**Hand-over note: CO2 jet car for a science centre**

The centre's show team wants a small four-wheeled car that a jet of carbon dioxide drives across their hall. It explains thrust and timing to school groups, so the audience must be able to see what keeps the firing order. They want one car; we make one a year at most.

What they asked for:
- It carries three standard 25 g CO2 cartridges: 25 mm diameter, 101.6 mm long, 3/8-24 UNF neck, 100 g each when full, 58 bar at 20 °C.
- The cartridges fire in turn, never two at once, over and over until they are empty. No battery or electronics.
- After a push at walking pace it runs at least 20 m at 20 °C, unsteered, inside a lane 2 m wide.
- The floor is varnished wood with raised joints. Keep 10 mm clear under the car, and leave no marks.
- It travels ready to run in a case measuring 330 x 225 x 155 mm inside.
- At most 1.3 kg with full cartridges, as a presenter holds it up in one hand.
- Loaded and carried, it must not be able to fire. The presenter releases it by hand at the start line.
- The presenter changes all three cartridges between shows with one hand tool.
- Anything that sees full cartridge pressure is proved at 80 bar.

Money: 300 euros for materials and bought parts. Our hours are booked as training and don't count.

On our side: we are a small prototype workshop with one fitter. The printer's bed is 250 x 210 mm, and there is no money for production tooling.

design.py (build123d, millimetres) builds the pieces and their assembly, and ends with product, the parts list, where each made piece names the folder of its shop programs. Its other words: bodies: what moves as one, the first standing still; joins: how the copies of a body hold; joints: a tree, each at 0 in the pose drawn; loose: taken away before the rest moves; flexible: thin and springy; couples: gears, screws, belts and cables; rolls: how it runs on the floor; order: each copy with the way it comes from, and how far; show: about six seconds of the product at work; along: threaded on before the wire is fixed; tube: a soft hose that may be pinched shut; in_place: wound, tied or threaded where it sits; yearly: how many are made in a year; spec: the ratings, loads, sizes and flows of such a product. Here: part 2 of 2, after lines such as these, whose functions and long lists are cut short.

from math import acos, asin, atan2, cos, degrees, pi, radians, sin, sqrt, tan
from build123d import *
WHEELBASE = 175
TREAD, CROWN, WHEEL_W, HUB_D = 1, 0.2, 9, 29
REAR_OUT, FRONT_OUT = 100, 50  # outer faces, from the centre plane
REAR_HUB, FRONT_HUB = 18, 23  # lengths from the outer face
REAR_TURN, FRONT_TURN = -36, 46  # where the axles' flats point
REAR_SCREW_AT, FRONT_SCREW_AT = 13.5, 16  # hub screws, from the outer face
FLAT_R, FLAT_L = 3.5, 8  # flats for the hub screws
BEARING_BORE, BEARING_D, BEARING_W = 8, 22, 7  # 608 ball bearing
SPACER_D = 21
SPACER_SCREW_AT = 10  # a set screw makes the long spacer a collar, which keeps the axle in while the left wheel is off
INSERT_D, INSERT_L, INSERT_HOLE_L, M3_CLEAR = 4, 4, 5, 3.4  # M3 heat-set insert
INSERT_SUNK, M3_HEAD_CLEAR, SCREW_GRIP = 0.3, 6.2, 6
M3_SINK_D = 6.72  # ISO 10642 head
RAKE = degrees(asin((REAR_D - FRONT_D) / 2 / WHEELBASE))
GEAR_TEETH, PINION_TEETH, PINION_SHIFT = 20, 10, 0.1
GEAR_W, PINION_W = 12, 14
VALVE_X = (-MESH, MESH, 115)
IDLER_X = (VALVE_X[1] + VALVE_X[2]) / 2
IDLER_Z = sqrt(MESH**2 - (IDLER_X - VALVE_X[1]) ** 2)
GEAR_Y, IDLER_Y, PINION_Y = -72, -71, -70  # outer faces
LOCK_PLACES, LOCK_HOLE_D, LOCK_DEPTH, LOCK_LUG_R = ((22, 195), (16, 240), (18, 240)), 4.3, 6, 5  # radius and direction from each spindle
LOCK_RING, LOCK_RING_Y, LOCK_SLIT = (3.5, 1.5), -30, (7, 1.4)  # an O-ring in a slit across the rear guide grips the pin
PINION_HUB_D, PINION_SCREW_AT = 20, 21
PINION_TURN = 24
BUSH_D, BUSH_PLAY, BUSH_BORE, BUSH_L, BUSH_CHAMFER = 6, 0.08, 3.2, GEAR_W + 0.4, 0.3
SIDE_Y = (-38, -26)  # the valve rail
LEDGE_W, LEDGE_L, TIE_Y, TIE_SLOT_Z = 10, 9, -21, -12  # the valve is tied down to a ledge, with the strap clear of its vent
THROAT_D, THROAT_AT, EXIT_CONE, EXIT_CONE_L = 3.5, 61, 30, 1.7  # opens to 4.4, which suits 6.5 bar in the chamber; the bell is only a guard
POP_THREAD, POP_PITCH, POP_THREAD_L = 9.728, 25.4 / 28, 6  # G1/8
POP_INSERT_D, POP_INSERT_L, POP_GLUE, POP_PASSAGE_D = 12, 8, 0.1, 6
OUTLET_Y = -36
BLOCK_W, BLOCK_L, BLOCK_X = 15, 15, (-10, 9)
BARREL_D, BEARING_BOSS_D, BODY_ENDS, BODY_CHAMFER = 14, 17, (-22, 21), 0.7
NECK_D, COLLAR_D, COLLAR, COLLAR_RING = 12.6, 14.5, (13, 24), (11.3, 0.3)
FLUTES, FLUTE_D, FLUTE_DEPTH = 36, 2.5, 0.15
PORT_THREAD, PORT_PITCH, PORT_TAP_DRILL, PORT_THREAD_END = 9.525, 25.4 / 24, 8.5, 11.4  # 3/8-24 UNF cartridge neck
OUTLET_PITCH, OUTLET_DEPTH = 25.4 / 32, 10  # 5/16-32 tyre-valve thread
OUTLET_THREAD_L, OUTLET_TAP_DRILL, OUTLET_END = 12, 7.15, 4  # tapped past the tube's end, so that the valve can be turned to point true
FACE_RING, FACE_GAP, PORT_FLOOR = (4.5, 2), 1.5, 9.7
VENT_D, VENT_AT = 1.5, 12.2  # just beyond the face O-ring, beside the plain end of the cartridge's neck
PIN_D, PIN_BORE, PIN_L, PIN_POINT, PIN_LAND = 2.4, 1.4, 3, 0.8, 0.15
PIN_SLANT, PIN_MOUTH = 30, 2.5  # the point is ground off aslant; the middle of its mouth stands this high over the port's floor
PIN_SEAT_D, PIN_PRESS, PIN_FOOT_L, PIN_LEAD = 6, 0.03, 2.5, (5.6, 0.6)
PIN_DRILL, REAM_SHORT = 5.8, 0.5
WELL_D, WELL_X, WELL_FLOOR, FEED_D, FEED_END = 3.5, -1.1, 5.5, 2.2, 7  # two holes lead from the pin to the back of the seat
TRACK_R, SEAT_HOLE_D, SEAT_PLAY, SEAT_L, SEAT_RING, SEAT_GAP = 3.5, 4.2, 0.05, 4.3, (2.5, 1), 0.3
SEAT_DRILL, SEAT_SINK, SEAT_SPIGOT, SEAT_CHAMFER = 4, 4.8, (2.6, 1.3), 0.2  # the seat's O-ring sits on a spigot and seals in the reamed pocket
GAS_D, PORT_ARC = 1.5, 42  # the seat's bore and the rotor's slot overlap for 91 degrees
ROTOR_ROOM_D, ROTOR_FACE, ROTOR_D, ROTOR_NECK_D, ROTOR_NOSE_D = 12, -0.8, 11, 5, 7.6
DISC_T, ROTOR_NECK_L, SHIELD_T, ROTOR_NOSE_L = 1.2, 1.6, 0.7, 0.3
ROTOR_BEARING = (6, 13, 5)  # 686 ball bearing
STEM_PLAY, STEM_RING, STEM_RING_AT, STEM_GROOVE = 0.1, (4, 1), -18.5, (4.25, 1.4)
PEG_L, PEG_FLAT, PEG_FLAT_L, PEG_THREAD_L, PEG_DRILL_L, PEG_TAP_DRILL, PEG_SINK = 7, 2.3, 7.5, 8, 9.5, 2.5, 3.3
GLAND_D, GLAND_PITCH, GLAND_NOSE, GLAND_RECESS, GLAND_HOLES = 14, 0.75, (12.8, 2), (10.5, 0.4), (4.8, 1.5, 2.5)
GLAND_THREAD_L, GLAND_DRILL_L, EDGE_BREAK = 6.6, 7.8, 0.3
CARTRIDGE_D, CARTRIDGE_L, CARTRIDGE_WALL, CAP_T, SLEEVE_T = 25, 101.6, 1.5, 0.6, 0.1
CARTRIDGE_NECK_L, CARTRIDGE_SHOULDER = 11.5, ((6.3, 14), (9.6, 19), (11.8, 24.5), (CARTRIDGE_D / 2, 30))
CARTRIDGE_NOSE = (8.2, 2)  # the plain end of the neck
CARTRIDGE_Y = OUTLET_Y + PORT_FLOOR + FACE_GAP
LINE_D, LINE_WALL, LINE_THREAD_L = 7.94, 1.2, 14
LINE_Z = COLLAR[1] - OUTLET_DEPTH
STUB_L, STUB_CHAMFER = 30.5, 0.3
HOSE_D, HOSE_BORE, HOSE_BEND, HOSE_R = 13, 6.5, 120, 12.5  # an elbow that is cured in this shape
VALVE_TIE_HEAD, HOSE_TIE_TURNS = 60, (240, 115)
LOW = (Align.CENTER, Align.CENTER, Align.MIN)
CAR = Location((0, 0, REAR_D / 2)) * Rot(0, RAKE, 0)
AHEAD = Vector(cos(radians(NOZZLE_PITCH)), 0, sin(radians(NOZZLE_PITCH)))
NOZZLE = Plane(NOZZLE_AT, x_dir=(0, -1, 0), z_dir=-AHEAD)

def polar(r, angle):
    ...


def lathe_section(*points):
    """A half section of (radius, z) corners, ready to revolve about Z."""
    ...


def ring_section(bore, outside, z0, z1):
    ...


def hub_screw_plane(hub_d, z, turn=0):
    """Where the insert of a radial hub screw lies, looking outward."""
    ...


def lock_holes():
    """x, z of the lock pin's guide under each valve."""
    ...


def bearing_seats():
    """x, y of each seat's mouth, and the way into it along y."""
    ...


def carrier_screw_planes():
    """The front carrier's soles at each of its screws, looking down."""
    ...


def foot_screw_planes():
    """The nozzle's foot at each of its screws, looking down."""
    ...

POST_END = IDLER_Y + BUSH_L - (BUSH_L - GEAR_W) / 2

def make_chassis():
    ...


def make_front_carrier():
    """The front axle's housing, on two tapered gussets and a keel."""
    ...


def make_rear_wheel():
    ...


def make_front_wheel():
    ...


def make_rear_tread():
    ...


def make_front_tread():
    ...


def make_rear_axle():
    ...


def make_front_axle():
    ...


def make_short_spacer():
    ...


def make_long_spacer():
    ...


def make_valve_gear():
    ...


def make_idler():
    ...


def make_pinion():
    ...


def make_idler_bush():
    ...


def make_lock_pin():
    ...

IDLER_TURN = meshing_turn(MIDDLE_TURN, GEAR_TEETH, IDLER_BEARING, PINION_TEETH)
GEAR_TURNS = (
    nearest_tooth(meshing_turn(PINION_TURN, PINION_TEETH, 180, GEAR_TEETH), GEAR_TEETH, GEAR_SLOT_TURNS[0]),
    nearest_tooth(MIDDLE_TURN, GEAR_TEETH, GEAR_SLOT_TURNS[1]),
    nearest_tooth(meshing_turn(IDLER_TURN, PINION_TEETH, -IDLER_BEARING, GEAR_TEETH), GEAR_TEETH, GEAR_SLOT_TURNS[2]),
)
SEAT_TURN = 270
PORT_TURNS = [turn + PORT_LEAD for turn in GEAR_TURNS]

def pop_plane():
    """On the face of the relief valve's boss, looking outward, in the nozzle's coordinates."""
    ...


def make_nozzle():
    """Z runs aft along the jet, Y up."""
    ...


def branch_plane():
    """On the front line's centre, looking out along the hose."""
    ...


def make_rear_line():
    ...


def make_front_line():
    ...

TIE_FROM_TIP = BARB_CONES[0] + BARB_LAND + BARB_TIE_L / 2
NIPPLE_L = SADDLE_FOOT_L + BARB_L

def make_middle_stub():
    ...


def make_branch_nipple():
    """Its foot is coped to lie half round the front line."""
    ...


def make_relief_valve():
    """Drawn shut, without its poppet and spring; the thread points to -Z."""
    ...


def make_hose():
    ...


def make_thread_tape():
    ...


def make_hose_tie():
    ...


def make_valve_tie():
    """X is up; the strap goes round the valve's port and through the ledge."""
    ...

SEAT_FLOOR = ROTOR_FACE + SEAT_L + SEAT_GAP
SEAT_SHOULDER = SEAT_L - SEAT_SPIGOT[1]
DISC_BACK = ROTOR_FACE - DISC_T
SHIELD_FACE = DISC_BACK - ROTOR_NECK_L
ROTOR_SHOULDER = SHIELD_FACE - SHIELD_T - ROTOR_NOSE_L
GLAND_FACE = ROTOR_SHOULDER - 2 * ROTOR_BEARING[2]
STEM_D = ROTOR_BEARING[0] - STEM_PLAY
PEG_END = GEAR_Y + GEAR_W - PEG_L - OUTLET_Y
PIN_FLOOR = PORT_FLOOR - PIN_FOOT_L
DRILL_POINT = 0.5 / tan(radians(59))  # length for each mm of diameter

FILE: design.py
def make_valve_body():
    back, port = BODY_ENDS
    with BuildPart() as body:
        with Locations((BLOCK_X[0], 0, 0)):
            Box(BLOCK_X[1] - BLOCK_X[0], BLOCK_W, BLOCK_L, align=(Align.MIN, Align.CENTER, Align.CENTER))
        for d, end, way in ((BEARING_BOSS_D, back, -1), (BARREL_D, port, 1)):
            revolve(lathe_section((0, way * BLOCK_L / 2), (d / 2, way * BLOCK_L / 2), (d / 2, end - way * BODY_CHAMFER), (d / 2 - BODY_CHAMFER, end), (0, end)), Axis.Z)

        # Outlet: neck and fluted collar, with a ring groove round the tube
        collar, top, ring, groove = COLLAR_D / 2, COLLAR[1], COLLAR_RING[0] / 2, COLLAR_RING[1]
        with BuildSketch():
            with BuildLine():
                Polyline((BLOCK_X[1], 0), (BLOCK_X[1], NECK_D / 2), (COLLAR[0], NECK_D / 2), (COLLAR[0], collar), (top - BODY_CHAMFER, collar), (top, collar - BODY_CHAMFER),
                         (top, ring + groove), (top - groove, ring), (top, ring - groove), (top, 0), close=True)
            make_face()
        revolve(axis=Axis.X)
        with BuildSketch(Plane.YZ.offset(COLLAR[0])):
            with PolarLocations(collar + FLUTE_D / 2 - FLUTE_DEPTH, FLUTES):
                Circle(FLUTE_D / 2)
        extrude(amount=top - COLLAR[0], mode=Mode.SUBTRACT)
        with Locations(Plane.YZ.offset(top)):
            CounterBoreHole(OUTLET_TAP_DRILL / 2, LINE_D / 2, OUTLET_THREAD_L, top - OUTLET_END)

        # Gland thread, bearing seat and the rotor's room
        minor, seat = (GLAND_D - GLAND_PITCH) / 2, ROTOR_BEARING[1] / 2
        revolve(lathe_section((0, back), (GLAND_D / 2, back), (GLAND_D / 2, back + GLAND_THREAD_L), (minor, back + GLAND_THREAD_L), (minor, back + GLAND_DRILL_L), (seat, back + GLAND_DRILL_L),
                              (seat, ROTOR_SHOULDER), (ROTOR_ROOM_D / 2, ROTOR_SHOULDER), (ROTOR_ROOM_D / 2, 0), (0, 0)), Axis.Z, mode=Mode.SUBTRACT)
        # Cartridge port and the piercing pin's seat
        reamed = PIN_FLOOR + REAM_SHORT
        revolve(lathe_section((0, PIN_FLOOR), (PIN_DRILL / 2, PIN_FLOOR), (PIN_DRILL / 2, reamed), (PIN_SEAT_D / 2, reamed), (PIN_SEAT_D / 2, PORT_FLOOR), (PORT_TAP_DRILL / 2, PORT_FLOOR),
                              (PORT_TAP_DRILL / 2, PORT_THREAD_END), (PORT_THREAD / 2, PORT_THREAD_END), (PORT_THREAD / 2, port), (0, port)), Axis.Z, mode=Mode.SUBTRACT)
        # The vent points forward, away from the hand that unscrews the cartridge
        with Locations(Plane((0, 0, VENT_AT), z_dir=(0, 1, 0))):
            Cylinder(VENT_D / 2, BARREL_D, align=LOW, mode=Mode.SUBTRACT)
        # The way from the pin to the seat
        with Locations((WELL_X, 0, WELL_FLOOR)):
            Cylinder(WELL_D / 2, PIN_FLOOR - WELL_FLOOR, align=LOW, mode=Mode.SUBTRACT)
        with Locations((-TRACK_R, 0, 0)):
            Cylinder(SEAT_DRILL / 2, SEAT_FLOOR, align=LOW, mode=Mode.SUBTRACT)
            Cylinder(SEAT_HOLE_D / 2, SEAT_FLOOR - REAM_SHORT, align=LOW, mode=Mode.SUBTRACT)
            Cone(SEAT_SINK / 2, SEAT_HOLE_D / 2, (SEAT_SINK - SEAT_HOLE_D) * DRILL_POINT, align=LOW, mode=Mode.SUBTRACT)
            Cylinder(FEED_D / 2, FEED_END, align=LOW, mode=Mode.SUBTRACT)
    return body.part


def make_valve_rotor():
    """The slot and the peg's flat both face +X; a second disc shields the bearings from the gas."""
    r, journal, stem, shield_back = ROTOR_D / 2, ROTOR_BEARING[0] / 2, STEM_D / 2, SHIELD_FACE - SHIELD_T
    with BuildPart() as rotor:
        revolve(lathe_section((0, PEG_END), (stem - EDGE_BREAK, PEG_END), (stem, PEG_END + EDGE_BREAK), (stem, GLAND_FACE), (journal, GLAND_FACE), (journal, ROTOR_SHOULDER),
                              (ROTOR_NOSE_D / 2, ROTOR_SHOULDER), (ROTOR_NOSE_D / 2, shield_back), (r, shield_back), (r, ROTOR_FACE), (0, ROTOR_FACE)), Axis.Z)
        revolve(ring_section(ROTOR_NECK_D, ROTOR_D, SHIELD_FACE, DISC_BACK), Axis.Z, mode=Mode.SUBTRACT)
        revolve(ring_section(STEM_GROOVE[0], STEM_D, STEM_RING_AT - STEM_GROOVE[1] / 2, STEM_RING_AT + STEM_GROOVE[1] / 2), Axis.Z, mode=Mode.SUBTRACT)
        with BuildSketch(Plane.XY.offset(DISC_BACK)):
            with BuildLine(mode=Mode.PRIVATE):
                track = CenterArc((0, 0), TRACK_R, -PORT_ARC / 2, PORT_ARC)
            SlotArc(track, GAS_D)
        extrude(amount=DISC_T, mode=Mode.SUBTRACT)
        with Locations((PEG_FLAT, 0, PEG_END)):
            Box(STEM_D, STEM_D, PEG_FLAT_L, align=(Align.MIN, Align.CENTER, Align.MIN), mode=Mode.SUBTRACT)
        hole = ((0, 0), (PEG_SINK / 2, 0), (1.5, PEG_SINK / 2 - 1.5), (1.5, PEG_THREAD_L), (PEG_TAP_DRILL / 2, PEG_THREAD_L), (PEG_TAP_DRILL / 2, PEG_DRILL_L), (0, PEG_DRILL_L + PEG_TAP_DRILL * DRILL_POINT))
        revolve(lathe_section(*[(radius, PEG_END + z) for radius, z in hole]), Axis.Z, mode=Mode.SUBTRACT)
    return rotor.part


def make_valve_gland():
    """A pin spanner screws it down on the bearings' outer rings."""
    back, bore, r, nose, recess = BODY_ENDS[0], ROTOR_BEARING[0] / 2, GLAND_D / 2, GLAND_NOSE[0] / 2, GLAND_FACE - GLAND_RECESS[1]
    with BuildPart() as gland:
        revolve(lathe_section((bore, back), (r, back), (r, GLAND_FACE - GLAND_NOSE[1] - (r - nose)), (nose, GLAND_FACE - GLAND_NOSE[1]), (nose, GLAND_FACE),
                              (GLAND_RECESS[0] / 2, GLAND_FACE), (GLAND_RECESS[0] / 2, recess), (bore + 2 * EDGE_BREAK, recess), (bore, recess - 2 * EDGE_BREAK)), Axis.Z)
        at, d, depth = GLAND_HOLES
        for way in (-1, 1):
            with BuildPart(mode=Mode.PRIVATE) as hole:
                revolve(lathe_section((0, back), (d / 2, back), (d / 2, back + depth), (0, back + depth + d * DRILL_POINT)), Axis.Z)
            add(Pos(way * at) * hole.part, mode=Mode.SUBTRACT)
    return gland.part


def make_valve_seat():
    """A floating piston with its O-ring round a spigot: the gas behind it presses it onto the rotor, and it follows as it creeps and wears."""
    bore, r, spigot = GAS_D / 2, (SEAT_HOLE_D - SEAT_PLAY) / 2, SEAT_SPIGOT[0] / 2
    with BuildPart() as seat:
        revolve(lathe_section((bore, 0), (r - SEAT_CHAMFER, 0), (r, SEAT_CHAMFER), (r, SEAT_SHOULDER), (spigot, SEAT_SHOULDER), (spigot, SEAT_L), (bore, SEAT_L)), Axis.Z)
    return seat.part


def make_piercing_pin():
    """Its bore meters the flow; its slanted point folds the cartridge's cap aside as a flap."""
    bore, foot, tip = PIN_BORE / 2, (PIN_SEAT_D + PIN_PRESS) / 2, PORT_FLOOR + PIN_L
    with BuildPart() as pin:
        revolve(lathe_section((bore, PIN_FLOOR), (PIN_LEAD[0] / 2, PIN_FLOOR), (PIN_LEAD[0] / 2, PIN_FLOOR + PIN_LEAD[1]), (foot, PIN_FLOOR + PIN_LEAD[1] + EDGE_BREAK), (foot, PORT_FLOOR),
                              (PIN_D / 2, PORT_FLOOR), (PIN_D / 2, tip - PIN_POINT), (bore + PIN_LAND, tip), (bore, tip)), Axis.Z)
        split(bisect_by=Plane.XY.offset(PORT_FLOOR + PIN_MOUTH).rotated((0, -PIN_SLANT, 0)), keep=Keep.BOTTOM)
    return pin.part


# ---------------------------------------------------------------- seals and cartridge (bought)


def o_ring(bore, cord):
    with BuildPart() as ring:
        Torus((bore + cord) / 2, cord / 2)
    return ring.part


def make_stem_o_ring():
    return o_ring(*STEM_RING)


def make_seat_o_ring():
    return o_ring(*SEAT_RING)


def make_face_o_ring():
    return o_ring(*FACE_RING)


def make_lock_o_ring():
    return o_ring(*LOCK_RING)


def bottle_section(wall, start):
    r, neck = CARTRIDGE_D / 2 - wall, PORT_THREAD / 2 - wall
    with BuildSketch(Plane.XZ) as section:
        with BuildLine():
            stem = Polyline((0, start), (neck, start), (neck, CARTRIDGE_NECK_L))
            shoulder = Spline(stem @ 1, *[(radius - wall, z) for radius, z in CARTRIDGE_SHOULDER], tangents=((0.3, 1), (0, 1)))
            barrel = Line(shoulder @ 1, (r, CARTRIDGE_L - CARTRIDGE_D / 2))
            base = TangentArc(barrel @ 1, (0, CARTRIDGE_L - wall), tangent=(0, 1))
            Line(base @ 1, stem @ 0)
        make_face()
    return section.sketch


def make_cartridge():
    """Drawn with its cap pierced."""
    with BuildPart() as cartridge:
        revolve(bottle_section(0, 0), Axis.Z)
        revolve(bottle_section(CARTRIDGE_WALL, CAP_T), Axis.Z, mode=Mode.SUBTRACT)
        revolve(ring_section(CARTRIDGE_NOSE[0], PORT_THREAD, 0, CARTRIDGE_NOSE[1]), Axis.Z, mode=Mode.SUBTRACT)
        Cylinder(PIN_D / 2, CAP_T, align=LOW, mode=Mode.SUBTRACT)
    return cartridge.part


def make_cartridge_sleeve():
    with BuildPart() as sleeve:
        revolve(ring_section(CARTRIDGE_D + 0.04, CARTRIDGE_D + 0.04 + 2 * SLEEVE_T, CARTRIDGE_SHOULDER[-1][1], CARTRIDGE_L - CARTRIDGE_D / 2), Axis.Z)
    return sleeve.part


# ---------------------------------------------------------------- standard parts


def socket_screw(d, length, head, key, socket_depth):
    """`head` is the half section from the shank's top outward and up to the top face."""
    top = head[-1][1]
    with BuildPart() as screw:
        revolve(lathe_section((0, -length), (0.39 * d, -length), (d / 2, 0.12 * d - length), *head, (0, top)), Axis.Z)
        with BuildSketch(Plane.XY.offset(top)):
            RegularPolygon(key / 2, 6, major_radius=False)
        extrude(amount=-socket_depth, mode=Mode.SUBTRACT)
    return screw.part


def cap_screw(d, length):
    head_d, key = {3: (5.5, 2.5), 4: (7, 3)}[d]
    return socket_screw(d, length, [(d / 2, 0), (head_d / 2, 0), (head_d / 2, 0.9 * d), (0.45 * head_d, d)], key, 0.55 * d)


HUB_SCREW_L, FRONT_SET_SCREW_L, PINION_SET_SCREW_L, SPACER_SET_SCREW_L = 12, 10, 6, 6


def make_hub_screw():
    return cap_screw(3, HUB_SCREW_L)


def make_frame_screw():
    return cap_screw(3, 10)


def make_idler_screw():
    return cap_screw(3, 20)


def make_axle_screw():
    return cap_screw(4, 10)


def make_gear_screw():
    return socket_screw(3, 12, [(1.5, 1.5 - M3_SINK_D / 2), (M3_SINK_D / 2, 0)], 2, 1.5)


def make_wheel_set_screw():
    return socket_screw(3, FRONT_SET_SCREW_L, [(1.5, 0)], 1.5, 2)


def make_pinion_set_screw():
    return socket_screw(3, PINION_SET_SCREW_L, [(1.5, 0)], 1.5, 2)


def make_spacer_set_screw():
    return socket_screw(3, SPACER_SET_SCREW_L, [(1.5, 0)], 1.5, 2)


def plain_ring(bore, outside, z0, z1):
    with BuildPart() as ring:
        revolve(ring_section(bore, outside, z0, z1), Axis.Z)
    return ring.part


IDLER_WASHER_T, AXLE_WASHER_T = 0.5, 1.2


def make_insert():
    return plain_ring(3, INSERT_D, -INSERT_L, 0)


def make_port_insert():
    return plain_ring(POP_THREAD, POP_INSERT_D, -POP_INSERT_L, 0)


def make_idler_washer():
    return plain_ring(3.2, 7, 0, IDLER_WASHER_T)


def make_axle_washer():
    return plain_ring(4.8, 11.1, 0, AXLE_WASHER_T)


def make_bearing_inner_ring():
    return plain_ring(BEARING_BORE, 12.5, 0, BEARING_W)


def shielded_ring(inside, lip, outside, width):
    """A ball bearing's outer ring with its two shields."""
    r, w = outside / 2, width
    with BuildPart() as ring:
        revolve(lathe_section((inside / 2, 0.3), (lip / 2, 0.3), (lip / 2, 0), (r - 0.3, 0), (r, 0.3), (r, w - 0.3), (r - 0.3, w), (lip / 2, w), (lip / 2, w - 0.3), (inside / 2, w - 0.3)), Axis.Z)
    return ring.part


def make_bearing_outer_ring():
    return shielded_ring(12.6, 19, BEARING_D, BEARING_W)


def make_rotor_bearing_inner_ring():
    return plain_ring(ROTOR_BEARING[0], 8.2, 0, ROTOR_BEARING[2])


def make_rotor_bearing_outer_ring():
    return shielded_ring(8.3, 11.2, *ROTOR_BEARING[1:])


# ---------------------------------------------------------------- places


def across(x, y, z=0, turn=0, way=1):
    """A round piece across the car: its Z along `way` times y, its X at `turn` from straight ahead toward up."""
    ahead, up = polar(1, turn)
    return CAR * Plane((x, y, z), x_dir=(ahead, 0, up), z_dir=(0, way, 0)).location


def screw_on_flat(hub, z, length, turn=0):
    """A radial screw with its tip on the axle's flat."""
    return hub * hub_screw_plane(2 * (FLAT_R + length + INSERT_SUNK), z, turn).location


def point(x, y, z):
    return list((CAR * Pos(x, y, z)).position)


def direction(*way):
    return list((Rot(0, RAKE, 0) * Pos(*way)).position)


REAR_WHEELS = [across(0, -way * REAR_OUT, 0, REAR_TURN, way) for way in (1, -1)]
FRONT_WHEELS = [across(WHEELBASE, -way * FRONT_OUT, 0, FRONT_TURN, way) for way in (1, -1)]
PINION = across(0, PINION_Y, 0, PINION_TURN)
BEARINGS = [across(x, y, way=way) for x, y, way in bearing_seats()]
VALVES = [across(x, OUTLET_Y, turn=90) for x in VALVE_X]
ROTORS = [across(x, OUTLET_Y, 0, turn) for x, turn in zip(VALVE_X, PORT_TURNS)]
ROTOR_BEARINGS = [place * Pos(Z=ROTOR_SHOULDER - k * ROTOR_BEARING[2]) for place in VALVES for k in (1, 2)]
GEARS = [across(x, GEAR_Y, 0, turn) for x, turn in zip(VALVE_X, GEAR_TURNS)]
LONG_SPACER = across(0, REAR_OUT - REAR_HUB, 0, REAR_TURN, -1)
LOCK_AT = (lock_holes()[0][0], GEAR_Y + GEAR_W - LOCK_DEPTH, lock_holes()[0][1])
LOCK_PULL = SIDE_Y[1] - LOCK_AT[1] + 2
FRAME_SCREWS = [CAR * plane.location for plane in foot_screw_planes() + carrier_screw_planes()]
BRANCH = CAR * branch_plane().location
POP = CAR * NOZZLE.location * pop_plane().location
OUTWARD = Rot(180, 0, 0)

if __name__ == "__main__":
    rear_wheel, front_wheel, rear_tread, front_tread = make_rear_wheel(), make_front_wheel(), make_rear_tread(), make_front_tread()
    outer_ring, inner_ring, insert, valve_gear = make_bearing_outer_ring(), make_bearing_inner_ring(), make_insert(), make_valve_gear()
    body, rotor, gland, seat, pin = make_valve_body(), make_valve_rotor(), make_valve_gland(), make_valve_seat(), make_piercing_pin()
    rotor_outer_ring, rotor_inner_ring = make_rotor_bearing_outer_ring(), make_rotor_bearing_inner_ring()
    stem_ring, seat_ring, face_ring, cartridge, sleeve = make_stem_o_ring(), make_seat_o_ring(), make_face_o_ring(), make_cartridge(), make_cartridge_sleeve()
    tape, valve_tie, hose_tie = make_thread_tape(), make_valve_tie(), make_hose_tie()
    hub_screw, set_screw, axle_screw, axle_washer = make_hub_screw(), make_wheel_set_screw(), make_axle_screw(), make_axle_washer()
    gear_screw, frame_screw = make_gear_screw(), make_frame_screw()
    assembly = Compound(children=[
        CAR * make_chassis(),  # Chassis-1
        CAR * make_front_carrier(),  # Front carrier-1
        *[place * outer_ring for place in BEARINGS],  # Bearing outer ring
        *[place * inner_ring for place in BEARINGS],  # Bearing inner ring
        across(0, 0, 0, REAR_TURN) * make_rear_axle(),  # Rear axle-1
        *[place * rear_wheel for place in REAR_WHEELS],  # Rear wheel
        *[place * rear_tread for place in REAR_WHEELS],  # Rear tread
        *[place * hub_screw_plane(HUB_D, REAR_SCREW_AT).location * insert for place in REAR_WHEELS],  # Insert
        *[screw_on_flat(place, REAR_SCREW_AT, HUB_SCREW_L) * hub_screw for place in REAR_WHEELS],  # Hub screw
        across(0, REAR_HUB - REAR_OUT) * make_short_spacer(),  # Short spacer-1
        LONG_SPACER * make_long_spacer(),  # Long spacer-1
        PINION * make_pinion(),  # Pinion-1
        PINION * hub_screw_plane(PINION_HUB_D, PINION_SCREW_AT, PINION_TURN - REAR_TURN).location * insert,  # Insert-3
        screw_on_flat(PINION, PINION_SCREW_AT, PINION_SET_SCREW_L, PINION_TURN - REAR_TURN) * make_pinion_set_screw(),  # Pinion set screw-1
        across(WHEELBASE, 0, 0, FRONT_TURN) * make_front_axle(),  # Front axle-1
        *[place * front_wheel for place in FRONT_WHEELS],  # Front wheel
        *[place * front_tread for place in FRONT_WHEELS],  # Front tread
        *[place * hub_screw_plane(HUB_D, FRONT_SCREW_AT).location * insert for place in FRONT_WHEELS],  # Insert
        *[screw_on_flat(place, FRONT_SCREW_AT, FRONT_SET_SCREW_L) * set_screw for place in FRONT_WHEELS],  # Wheel set screw
        *[place * OUTWARD * axle_washer for place in FRONT_WHEELS],  # Axle washer
        *[place * OUTWARD * Pos(Z=AXLE_WASHER_T) * axle_screw for place in FRONT_WHEELS],  # Axle screw
        across(IDLER_X, POST_END, IDLER_Z, way=-1) * insert,  # Insert-6
        across(IDLER_X, POST_END, IDLER_Z, way=-1) * make_idler_bush(),  # Idler bush-1
        across(IDLER_X, IDLER_Y, IDLER_Z, IDLER_TURN) * make_idler(),  # Idler-1
        across(IDLER_X, POST_END - BUSH_L, IDLER_Z, way=-1) * make_idler_washer(),  # Idler washer-1
        across(IDLER_X, POST_END - BUSH_L - IDLER_WASHER_T, IDLER_Z, way=-1) * make_idler_screw(),  # Idler screw-1
        *[place * body for place in VALVES],  # Valve body
        *[place * rotor for place in ROTORS],  # Valve rotor
        *[place * rotor_outer_ring for place in ROTOR_BEARINGS],  # Rotor bearing outer ring
        *[place * rotor_inner_ring for place in ROTOR_BEARINGS],  # Rotor bearing inner ring
        *[place * gland for place in VALVES],  # Valve gland
        *[place * Pos(-TRACK_R, 0, ROTOR_FACE) * seat for place in VALVES],  # Valve seat
        *[place * Pos(-TRACK_R, 0, ROTOR_FACE + SEAT_SHOULDER + SEAT_RING[1] / 2) * seat_ring for place in VALVES],  # Seat O-ring
        *[place * pin for place in VALVES],  # Piercing pin
        *[place * Pos(Z=STEM_RING_AT) * stem_ring for place in VALVES],  # Stem O-ring
        *[place * Pos(Z=PORT_FLOOR + FACE_GAP / 2) * face_ring for place in VALVES],  # Face O-ring
        *[across(x, TIE_Y, turn=90, way=way) * valve_tie for x, way in zip(VALVE_X, (-1, -1, 1))],  # Valve tie
        *[place * valve_gear for place in GEARS],  # Valve gear
        *[place * OUTWARD * gear_screw for place in GEARS],  # Gear screw
        *[across(x, CARTRIDGE_Y) * cartridge for x in VALVE_X],  # Cartridge
        *[across(x, CARTRIDGE_Y) * sleeve for x in VALVE_X],  # Cartridge sleeve
        CAR * make_rear_line(),  # Rear line-1
        CAR * make_front_line(),  # Front line-1
        CAR * Pos(VALVE_X[1], OUTLET_Y, LINE_Z) * make_middle_stub(),  # Middle stub-1
        *[CAR * Pos(x, OUTLET_Y, COLLAR[1]) * tape for x in VALVE_X],  # Thread tape
        BRANCH * make_branch_nipple(),  # Branch nipple-1
        CAR * make_hose(),  # Hose-1
        CAR * Pos(VALVE_X[1], OUTLET_Y, LINE_Z + STUB_L - TIE_FROM_TIP) * Rot(Z=HOSE_TIE_TURNS[0]) * hose_tie,  # Hose tie-1
        BRANCH * Pos(Z=NIPPLE_L - TIE_FROM_TIP) * Rot(Z=HOSE_TIE_TURNS[1]) * hose_tie,  # Hose tie-2
        CAR * NOZZLE.location * make_nozzle(),  # Nozzle-1
        *[place * insert for place in FRAME_SCREWS],  # Insert
        *[place * Pos(Z=SCREW_GRIP) * frame_screw for place in FRAME_SCREWS],  # Frame screw
        POP * make_port_insert(),  # Port insert-1
        POP * make_relief_valve(),  # Relief valve-1
        LONG_SPACER * hub_screw_plane(SPACER_D, SPACER_SCREW_AT).location * insert,  # Insert-11
        screw_on_flat(LONG_SPACER, SPACER_SCREW_AT, SPACER_SET_SCREW_L) * make_spacer_set_screw(),  # Spacer set screw-1
        across(*LOCK_AT, turn=-90) * make_lock_pin(),  # Lock pin-1
        across(LOCK_AT[0], LOCK_RING_Y, LOCK_AT[2]) * make_lock_o_ring(),  # Lock O-ring-1
    ])

GREY, BLACK = "#8e98a6 plastic", "#1c1c1e plastic"
CARTRIDGE = "CO2 cartridge 25 g, 3/8-24 neck, 58 bar"
VALVE_NAMES = ("rear valve", "middle valve", "front valve")
LEFT, RIGHT, UP, DOWN = [0, 1, 0], [0, -1, 0], direction(0, 0, 1), direction(0, 0, -1)


def made(name, material, finish, **more):
    return {name: {"folder": name.lower().replace(" ", "_"), "material": material, "finish": finish, **more}}


def thread(male, d, pitch, start, end):
    return {"male": male, "d": d, "pitch": pitch, "from": list(start), "to": list(end)}


def line_thread(x, y, z):
    return [thread(True, LINE_D, OUTLET_PITCH, (x, y, z), (x, y, z + LINE_THREAD_L))]


def copies(name, *numbers):
    return [f"{name}-{n}" for n in numbers]


def put(names, way, travel):
    return {"put": [names] if isinstance(names, str) else names, "from": list(way), "travel": travel}


def radial(turn):
    ahead, up = polar(1, turn)
    return direction(ahead, 0, up)


def bearing_steps(*numbers):
    return [put([f"Bearing outer ring-{n}", f"Bearing inner ring-{n}"], way, 10) for n, way in zip(numbers, (RIGHT, LEFT))]


def rotor_bearing(n):
    return [f"Rotor bearing outer ring-{n}", f"Rotor bearing inner ring-{n}"]


def valve_group(n):
    """Seat, rotor face and O-rings take silicone grease, and the gland's thread takes sealant. The seat is left proud, and the rotor pushes it home. Each valve is tried shut under water with one cartridge."""
    rotor = [{"put": [f"Valve rotor-{n}"]}, put(rotor_bearing(2 * n - 1), RIGHT, 30), put(rotor_bearing(2 * n), RIGHT, 25), put(f"Stem O-ring-{n}", RIGHT, 15)]
    seat = [{"put": [f"Valve seat-{n}"]}, put(f"Seat O-ring-{n}", LEFT, 3)]
    return {"group": f"valve {n}", "steps": [
        {"put": [f"Valve body-{n}"]}, put(f"Piercing pin-{n}", LEFT, 16), put(f"Face O-ring-{n}", LEFT, 14), {"group": f"seat {n}", "steps": seat}, put(f"@seat {n}", RIGHT, 28),
        {"group": f"rotor {n}", "steps": rotor}, put(f"@rotor {n}", RIGHT, 25), put(f"Valve gland-{n}", RIGHT, 20)]}


def line_group(n, line, *first):
    """Each valve is spun onto its line on the bench until it points true. The tape seals the thread, and the tube's end seats on nothing."""
    return {"group": f"line {n}", "steps": [{"put": [line]}, *first, {"put": [f"Thread tape-{n}"], "in_place": "wound"}, valve_group(n), put(f"@valve {n}", DOWN, 15)]}


def wheel_group(end, n, insert, turn):
    return {"group": f"{end} wheel {n}", "steps": [{"put": [f"{end} wheel-{n}"]}, {"put": [f"{end} tread-{n}"], "in_place": "poured"}, put(f"Insert-{insert}", radial(turn), 8)]}


def rear_wheel_steps(n, way):
    return [wheel_group("Rear", n, n, REAR_TURN), put(f"@Rear wheel {n}", way, 22), put(f"Hub screw-{n}", radial(REAR_TURN), 14)]


product = {
    "name": "CO2 jet car",
    "yearly": 1,  # a one-off
    "pieces": {
        **made("Chassis", "PLA", BLACK),
        **made("Front carrier", "PLA", BLACK),
        **{name: entry for piece in ("Rear wheel", "Front wheel", "Valve gear", "Idler", "Pinion", "Short spacer", "Long spacer", "Nozzle") for name, entry in made(piece, "PLA", GREY).items()},
        **made("Rear tread", "silicone", "#e8e6e2 plastic"),
        **made("Front tread", "silicone", "#e8e6e2 plastic"),
        **made("Rear axle", "stainless steel 303", "stainless steel"),
        **made("Front axle", "stainless steel 303", "stainless steel"),
        **made("Idler bush", "brass C360", "brass"),
        **made("Branch nipple", "brass C360", "brass"),
        **made("Rear line", "copper", "copper", threads=line_thread(VALVE_X[0], OUTLET_Y, LINE_Z)),
        **made("Front line", "copper", "copper", threads=line_thread(VALVE_X[2], OUTLET_Y, LINE_Z)),
        **made("Middle stub", "copper", "copper", threads=line_thread(0, 0, 0)),
        **made("Valve body", "aluminium 6061-T6", "black anodised", threads=[
            thread(False, PORT_THREAD, PORT_PITCH, (0, 0, BODY_ENDS[1]), (0, 0, PORT_THREAD_END)), thread(False, LINE_D, OUTLET_PITCH, (COLLAR[1], 0, 0), (COLLAR[1] - OUTLET_THREAD_L, 0, 0)),
            thread(False, GLAND_D, GLAND_PITCH, (0, 0, BODY_ENDS[0]), (0, 0, BODY_ENDS[0] + GLAND_THREAD_L))]),
        **made("Valve rotor", "stainless steel 303", "stainless steel"),
        **made("Valve gland", "brass C360", "brass", threads=[thread(True, GLAND_D, GLAND_PITCH, (0, 0, GLAND_FACE - GLAND_NOSE[1]), (0, 0, BODY_ENDS[0]))]),
        **made("Valve seat", "PTFE", "white plastic"),
        **made("Piercing pin", "stainless steel 420", "stainless steel"),
        **made("Lock pin", "stainless steel 304", "stainless steel"),
        # EPDM stays soft down to -50 C and hardly swells in CO2
        **{name: {"bought": "ORING {:g}x{:g}".format(*ring), "material": "rubber EPDM"} for name, ring in (("Stem O-ring", STEM_RING), ("Seat O-ring", SEAT_RING), ("Face O-ring", FACE_RING), ("Lock O-ring", LOCK_RING))},
        "Rotor bearing outer ring": {"bought": "BEARING 686", "grams": 1.9},
        "Rotor bearing inner ring": {"bought": "BEARING 686", "grams": 0.8},
        "Relief valve": {"bought": "pop-off relief valve G1/8, 5 mm seat, set to 10 bar, -50 C", "material": "brass C360", "finish": "brass", "grams": 13,
                         "threads": [thread(True, POP_THREAD, POP_PITCH, (0, 0, 0), (0, 0, -POP_THREAD_L))]},
        "Port insert": {"bought": "knurled brass insert G1/8, 12 x 8", "material": "brass C360", "finish": "brass", "grams": 3,
                        "threads": [thread(False, POP_THREAD, POP_PITCH, (0, 0, 0), (0, 0, -POP_INSERT_L))]},
        "Cartridge": {"bought": CARTRIDGE, "material": "steel", "finish": "zinc steel", "grams": 100, "threads": [thread(True, PORT_THREAD, PORT_PITCH, (0, 0, CARTRIDGE_NOSE[1]), (0, 0, CARTRIDGE_NECK_L))]},
        "Cartridge sleeve": {"bought": CARTRIDGE, "material": "PET", "finish": BLACK, "grams": 0.6},
        "Hose": {"bought": "formed 120 degree elbow hose 6.5 x 13, silicone with fabric plies, 16 bar, -55 C", "material": "silicone", "finish": "black rubber", "grams": 7, "tube": HOSE_D},
        "Hose tie": {"bought": "cable tie 3.6 x 100", "material": "PA6", "finish": BLACK, "grams": 0.3, "flexible": True},
        "Valve tie": {"bought": "cable tie 3.6 x 140", "material": "PA6", "finish": BLACK, "grams": 0.4, "flexible": True},
        "Thread tape": {"bought": "PTFE thread tape", "material": "PTFE", "finish": "white plastic", "grams": 0.05, "flexible": True},
        "Bearing outer ring": {"bought": "BEARING 608", "grams": 8.5},
        "Bearing inner ring": {"bought": "BEARING 608", "grams": 3.5},
        "Insert": {"bought": "INSERT M3x4"},
        # All screws go in with medium thread lock, but for the left hub screw, which is slackened at each reload; the relief valve takes thread sealant
        "Hub screw": {"bought": "ISO4762 M3x12", "finish": "stainless steel"},
        "Frame screw": {"bought": "ISO4762 M3x10", "finish": "stainless steel"},
        "Idler screw": {"bought": "ISO4762 M3x20", "finish": "stainless steel"},
        "Axle screw": {"bought": "ISO4762 M4x10", "finish": "stainless steel"},

        "Gear screw": {"bought": "ISO10642 M3x12", "finish": "blackened steel"},
        "Wheel set screw": {"bought": "ISO4026 M3x10", "finish": "stainless steel"},
        "Pinion set screw": {"bought": "ISO4026 M3x6", "finish": "stainless steel"},
        "Spacer set screw": {"bought": "ISO4026 M3x6", "finish": "stainless steel"},
        "Idler washer": {"bought": "ISO7089 M3"},
        "Axle washer": {"bought": "SAE No. 8 flat washer 4.8 x 11.1 x 1.2", "material": "stainless steel 304", "finish": "stainless steel", "grams": 0.7},
    },
    "bodies": {
        "frame": ["Chassis-1", "Lock O-ring-1"],
        "rear axle": ["Rear axle-1", "Pinion-1", "Pinion set screw-1", "Short spacer-1", "Long spacer-1", "Spacer set screw-1", *copies("Insert", 1, 2, 3, 11),
                      *[copy for name in ("Rear wheel", "Rear tread", "Hub screw", "Bearing inner ring") for copy in copies(name, 1, 2)]],
        "front axle": ["Front axle-1", *copies("Insert", 4, 5), *copies("Bearing inner ring", 3, 4),
                       *[copy for name in ("Front wheel", "Front tread", "Wheel set screw", "Axle washer", "Axle screw") for copy in copies(name, 1, 2)]],
        "idler": ["Idler-1"],
        **{name: [f"Valve rotor-{n}", f"Valve gear-{n}", f"Gear screw-{n}", f"Stem O-ring-{n}", *copies("Rotor bearing inner ring", 2 * n - 1, 2 * n)] for n, name in enumerate(VALVE_NAMES, 1)},
        "lock pin": ["Lock pin-1"],
    },
    "joins": [
        *[[f"Bearing outer ring-{n}", host, "press"] for n, host in enumerate(("Chassis-1", "Chassis-1", "Front carrier-1", "Front carrier-1"), 1)],
        *[[f"Bearing inner ring-{n}", axle_name, "press"] for n, axle_name in enumerate(("Rear axle-1", "Rear axle-1", "Front axle-1", "Front axle-1"), 1)],
        *[[f"Insert-{n}", host, "press"] for n, host in enumerate(("Rear wheel-1", "Rear wheel-2", "Pinion-1", "Front wheel-1", "Front wheel-2", "Chassis-1", "Nozzle-1", "Nozzle-1", "Front carrier-1", "Front carrier-1", "Long spacer-1"), 1)],
        *[[f"Rotor bearing inner ring-{k}", f"Valve rotor-{n}", "press"] for n in (1, 2, 3) for k in (2 * n - 1, 2 * n)],
        *[[f"Piercing pin-{n}", f"Valve body-{n}", "press"] for n in (1, 2, 3)],
        *[[f"{end} tread-{n}", f"{end} wheel-{n}", "overmould"] for end in ("Rear", "Front") for n in (1, 2)],
        *[[f"Valve tie-{n}", held, "tie"] for n in (1, 2, 3) for held in (f"Valve body-{n}", "Chassis-1")],
        *[[f"Thread tape-{n}", line, "tie"] for n, line in enumerate(("Rear line-1", "Middle stub-1", "Front line-1"), 1)],
        *[[f"Cartridge sleeve-{n}", f"Cartridge-{n}", "glue"] for n in (1, 2, 3)],
        # Flexible epoxy, 0.18 thick, holds and seals both lines in their sockets and takes up the cold: 10 bar loads it with 0.14 MPa
        ["Rear line-1", "Nozzle-1", "glue"],
        ["Front line-1", "Nozzle-1", "glue"],
        ["Port insert-1", "Nozzle-1", "glue"],
        # Silver-brazed by torch over the whole cope, 120 mm2
        ["Branch nipple-1", "Front line-1", "solder"],
        # The hose stretches by a fifth over the ridges, against which 10 bar pulls with 50 N; it is drawn at its free bore
        ["Hose-1", "Middle stub-1", "press"],
        ["Hose-1", "Branch nipple-1", "press"],
        ["Hose tie-1", "Hose-1", "clamp"],
        ["Hose tie-2", "Hose-1", "clamp"],
    ],
    "joints": [
        {"name": "rear axle", "type": "hinge", "on": "frame", "moves": "rear axle", "at": point(0, 0, 0), "axis": LEFT},
        {"name": "front axle", "type": "hinge", "on": "frame", "moves": "front axle", "at": point(WHEELBASE, 0, 0), "axis": LEFT},
        {"name": "idler", "type": "hinge", "on": "frame", "moves": "idler", "at": point(IDLER_X, IDLER_Y + GEAR_W / 2, IDLER_Z), "axis": LEFT},
        *[{"name": name, "type": "hinge", "on": "frame", "moves": name, "at": point(x, OUTLET_Y, 0), "axis": RIGHT} for name, x in zip(VALVE_NAMES, VALVE_X)],
        {"name": "lock pin", "type": "slide", "on": "frame", "moves": "lock pin", "at": point(*LOCK_AT), "axis": LEFT, "range": [0, LOCK_PULL], "loose": True},
    ],
    "couples": [
        {"follows": "rear valve", "drive": "rear axle", "ratio": PINION_TEETH / GEAR_TEETH, "between": ["Valve gear-1", "Pinion-1"]},
        {"follows": "middle valve", "drive": "rear axle", "ratio": PINION_TEETH / GEAR_TEETH, "between": ["Valve gear-2", "Pinion-1"]},
        {"follows": "idler", "drive": "middle valve", "ratio": GEAR_TEETH / PINION_TEETH, "between": ["Idler-1", "Valve gear-2"]},
        {"follows": "front valve", "drive": "idler", "ratio": PINION_TEETH / GEAR_TEETH, "between": ["Valve gear-3", "Idler-1"]},
    ],
    # At 58 bar the gas presses each seat on with 70 N: at a friction of 0.1 and a radius of 3.5 that is 0.025 N m, and 0.04 with stem seal and bearings.
    # Three valves, greased gears and the wheels then drag with 1.6 N, less as the pressure falls. The jet gives 7 N while a valve is open and 3.6 N on average, and more while liquid flows.
    # The car gains speed down to 27 bar. The valves ask 1.3 N of the rear treads, which pass 2.4 N under full thrust at a friction of 0.5.
    "rolls": {"along": [1, 0, 0], "wheels": [["rear axle", "Rear tread-1"], ["front axle", "Front tread-1"]]},
    "order": [
        {"put": ["Chassis-1"]},
        put("Insert-6", RIGHT, 8),
        put("Lock O-ring-1", UP, 12),
        *bearing_steps(1, 2),
        {"group": "carrier", "steps": [{"put": ["Front carrier-1"]}, put(copies("Insert", 9, 10), DOWN, 8), *bearing_steps(3, 4)]},
        put("@carrier", UP, 20),
        put(copies("Frame screw", 3, 4), DOWN, 15),
        put("Front axle-1", RIGHT, 80),
        *[step for n, way in ((1, RIGHT), (2, LEFT)) for step in (
            wheel_group("Front", n, n + 3, FRONT_TURN), put(f"@Front wheel {n}", way, 30), put(f"Axle washer-{n}", way, 5), put(f"Axle screw-{n}", way, 14), put(f"Wheel set screw-{n}", radial(FRONT_TURN), 14))],
        line_group(2, "Middle stub-1"), put("@line 2", UP, 60),
        line_group(1, "Rear line-1"),
        line_group(3, "Front line-1", put("Branch nipple-1", direction(*branch_plane().z_dir), 8)),
        # The nipple is passed through the rear line's loop, and both valves are lowered into their pockets together.
        put(["@line 1", "@line 3"], UP, 60),
        *[{"put": [f"Valve tie-{n}"], "in_place": "tied"} for n in (1, 2, 3)],
        {"group": "nozzle", "steps": [{"put": ["Nozzle-1"]}, put(copies("Insert", 7, 8), direction(*-NOZZLE.y_dir), 8), *[put(name, Plane(POP).z_dir, 10) for name in ("Port insert-1", "Relief valve-1")]]},
        # The soft copper is set by hand until the dry nozzle slides freely onto both lines and lies on its pedestal; only then is it glued.
        put("@nozzle", direction(*-AHEAD), 40),
        put(copies("Frame screw", 1, 2), direction(*-NOZZLE.y_dir), 45),
        {"put": ["Hose-1"], "in_place": "threaded"},  # flexed by hand and pushed onto one barb after the other
        *[{"put": [f"Hose tie-{n}"], "in_place": "tied"} for n in (1, 2)],
        put("Rear axle-1", RIGHT, 155),
        {"group": "pinion", "steps": [{"put": ["Pinion-1"]}, put("Insert-3", radial(REAR_TURN), 8)]},
        put("@pinion", RIGHT, 65),
        put("Pinion set screw-1", radial(REAR_TURN), 10),
        put("Idler bush-1", RIGHT, 5), put("Idler-1", RIGHT, 15), put("Idler washer-1", RIGHT, 5), put("Idler screw-1", RIGHT, 24),
        # Each gear is turned, on its rotor, until the lock pin enters it through that valve's guide, and is then meshed. The pin stays in the rear gear.
        *[step for n in (1, 2, 3) for step in (put(f"Valve gear-{n}", RIGHT, 45), put(f"Gear screw-{n}", RIGHT, 15))],
        put("Lock pin-1", LEFT, LOCK_PULL),
        put("Short spacer-1", RIGHT, 32), *rear_wheel_steps(1, RIGHT),
        {"group": "long spacer", "steps": [{"put": ["Long spacer-1"]}, put("Insert-11", radial(REAR_TURN), 8)]},
        put("@long spacer", LEFT, 55), put("Spacer set screw-1", radial(REAR_TURN), 10),
        # With the train locked, the cartridges are run in two turns short of their pins. They are screwed home and pierced at the start line, once the left wheel is on.
        *[put([f"Cartridge-{n}", f"Cartridge sleeve-{n}"], LEFT, 95) for n in (1, 2, 3)],
        *rear_wheel_steps(2, LEFT),
    ],
    "show": [{"move": {"lock pin": LOCK_PULL}, "seconds": 0.7}, {"move": {"roll": 40}, "seconds": 1}, {"move": {"roll": 340}, "seconds": 2, "steady": True}, {"move": {"roll": 690}, "seconds": 1.5, "steady": True}, {"move": {"roll": 900}, "seconds": 1}],
    "spec": {
        "size": [None, 2 * REAR_OUT, None],
        "grams": 1100,
        # The piercing pin throttles the flow: lines and nozzle see 5.5 bar of vapour, and up to 10 while liquid flows. If ice blocks the throat, the relief valve,
        # with twice the throat's area, passes the whole flow at 12 bar. Lines, hose and nozzle are proved at 16 bar, the valves at the cartridges' filling pressure. The unladen treads slip at 0.4 N m.
        "loads": [*[{"in": name, "bar": 16} for name in ("Nozzle-1", "Rear line-1", "Front line-1", "Middle stub-1", "Hose-1")], *[{"in": name, "bar": 80} for name in copies("Valve body", 1, 2, 3)],
                  {"joint": "rear axle", "newton_metres": 0.4}],
        "flows": [{"of": "CO2 gas", "bar": 58, "in": point(x, CARTRIDGE_Y + 4, 0), "out": point(*NOZZLE.from_local_coords((0, 0, THROAT_AT + 4))),
                   "open": {"rear axle": (SEAT_TURN - turn) % 360 * GEAR_TEETH / PINION_TEETH}, "shut": {"rear axle": 0}, "bore": PIN_BORE} for x, turn in zip(VALVE_X, PORT_TURNS)],
    },
}
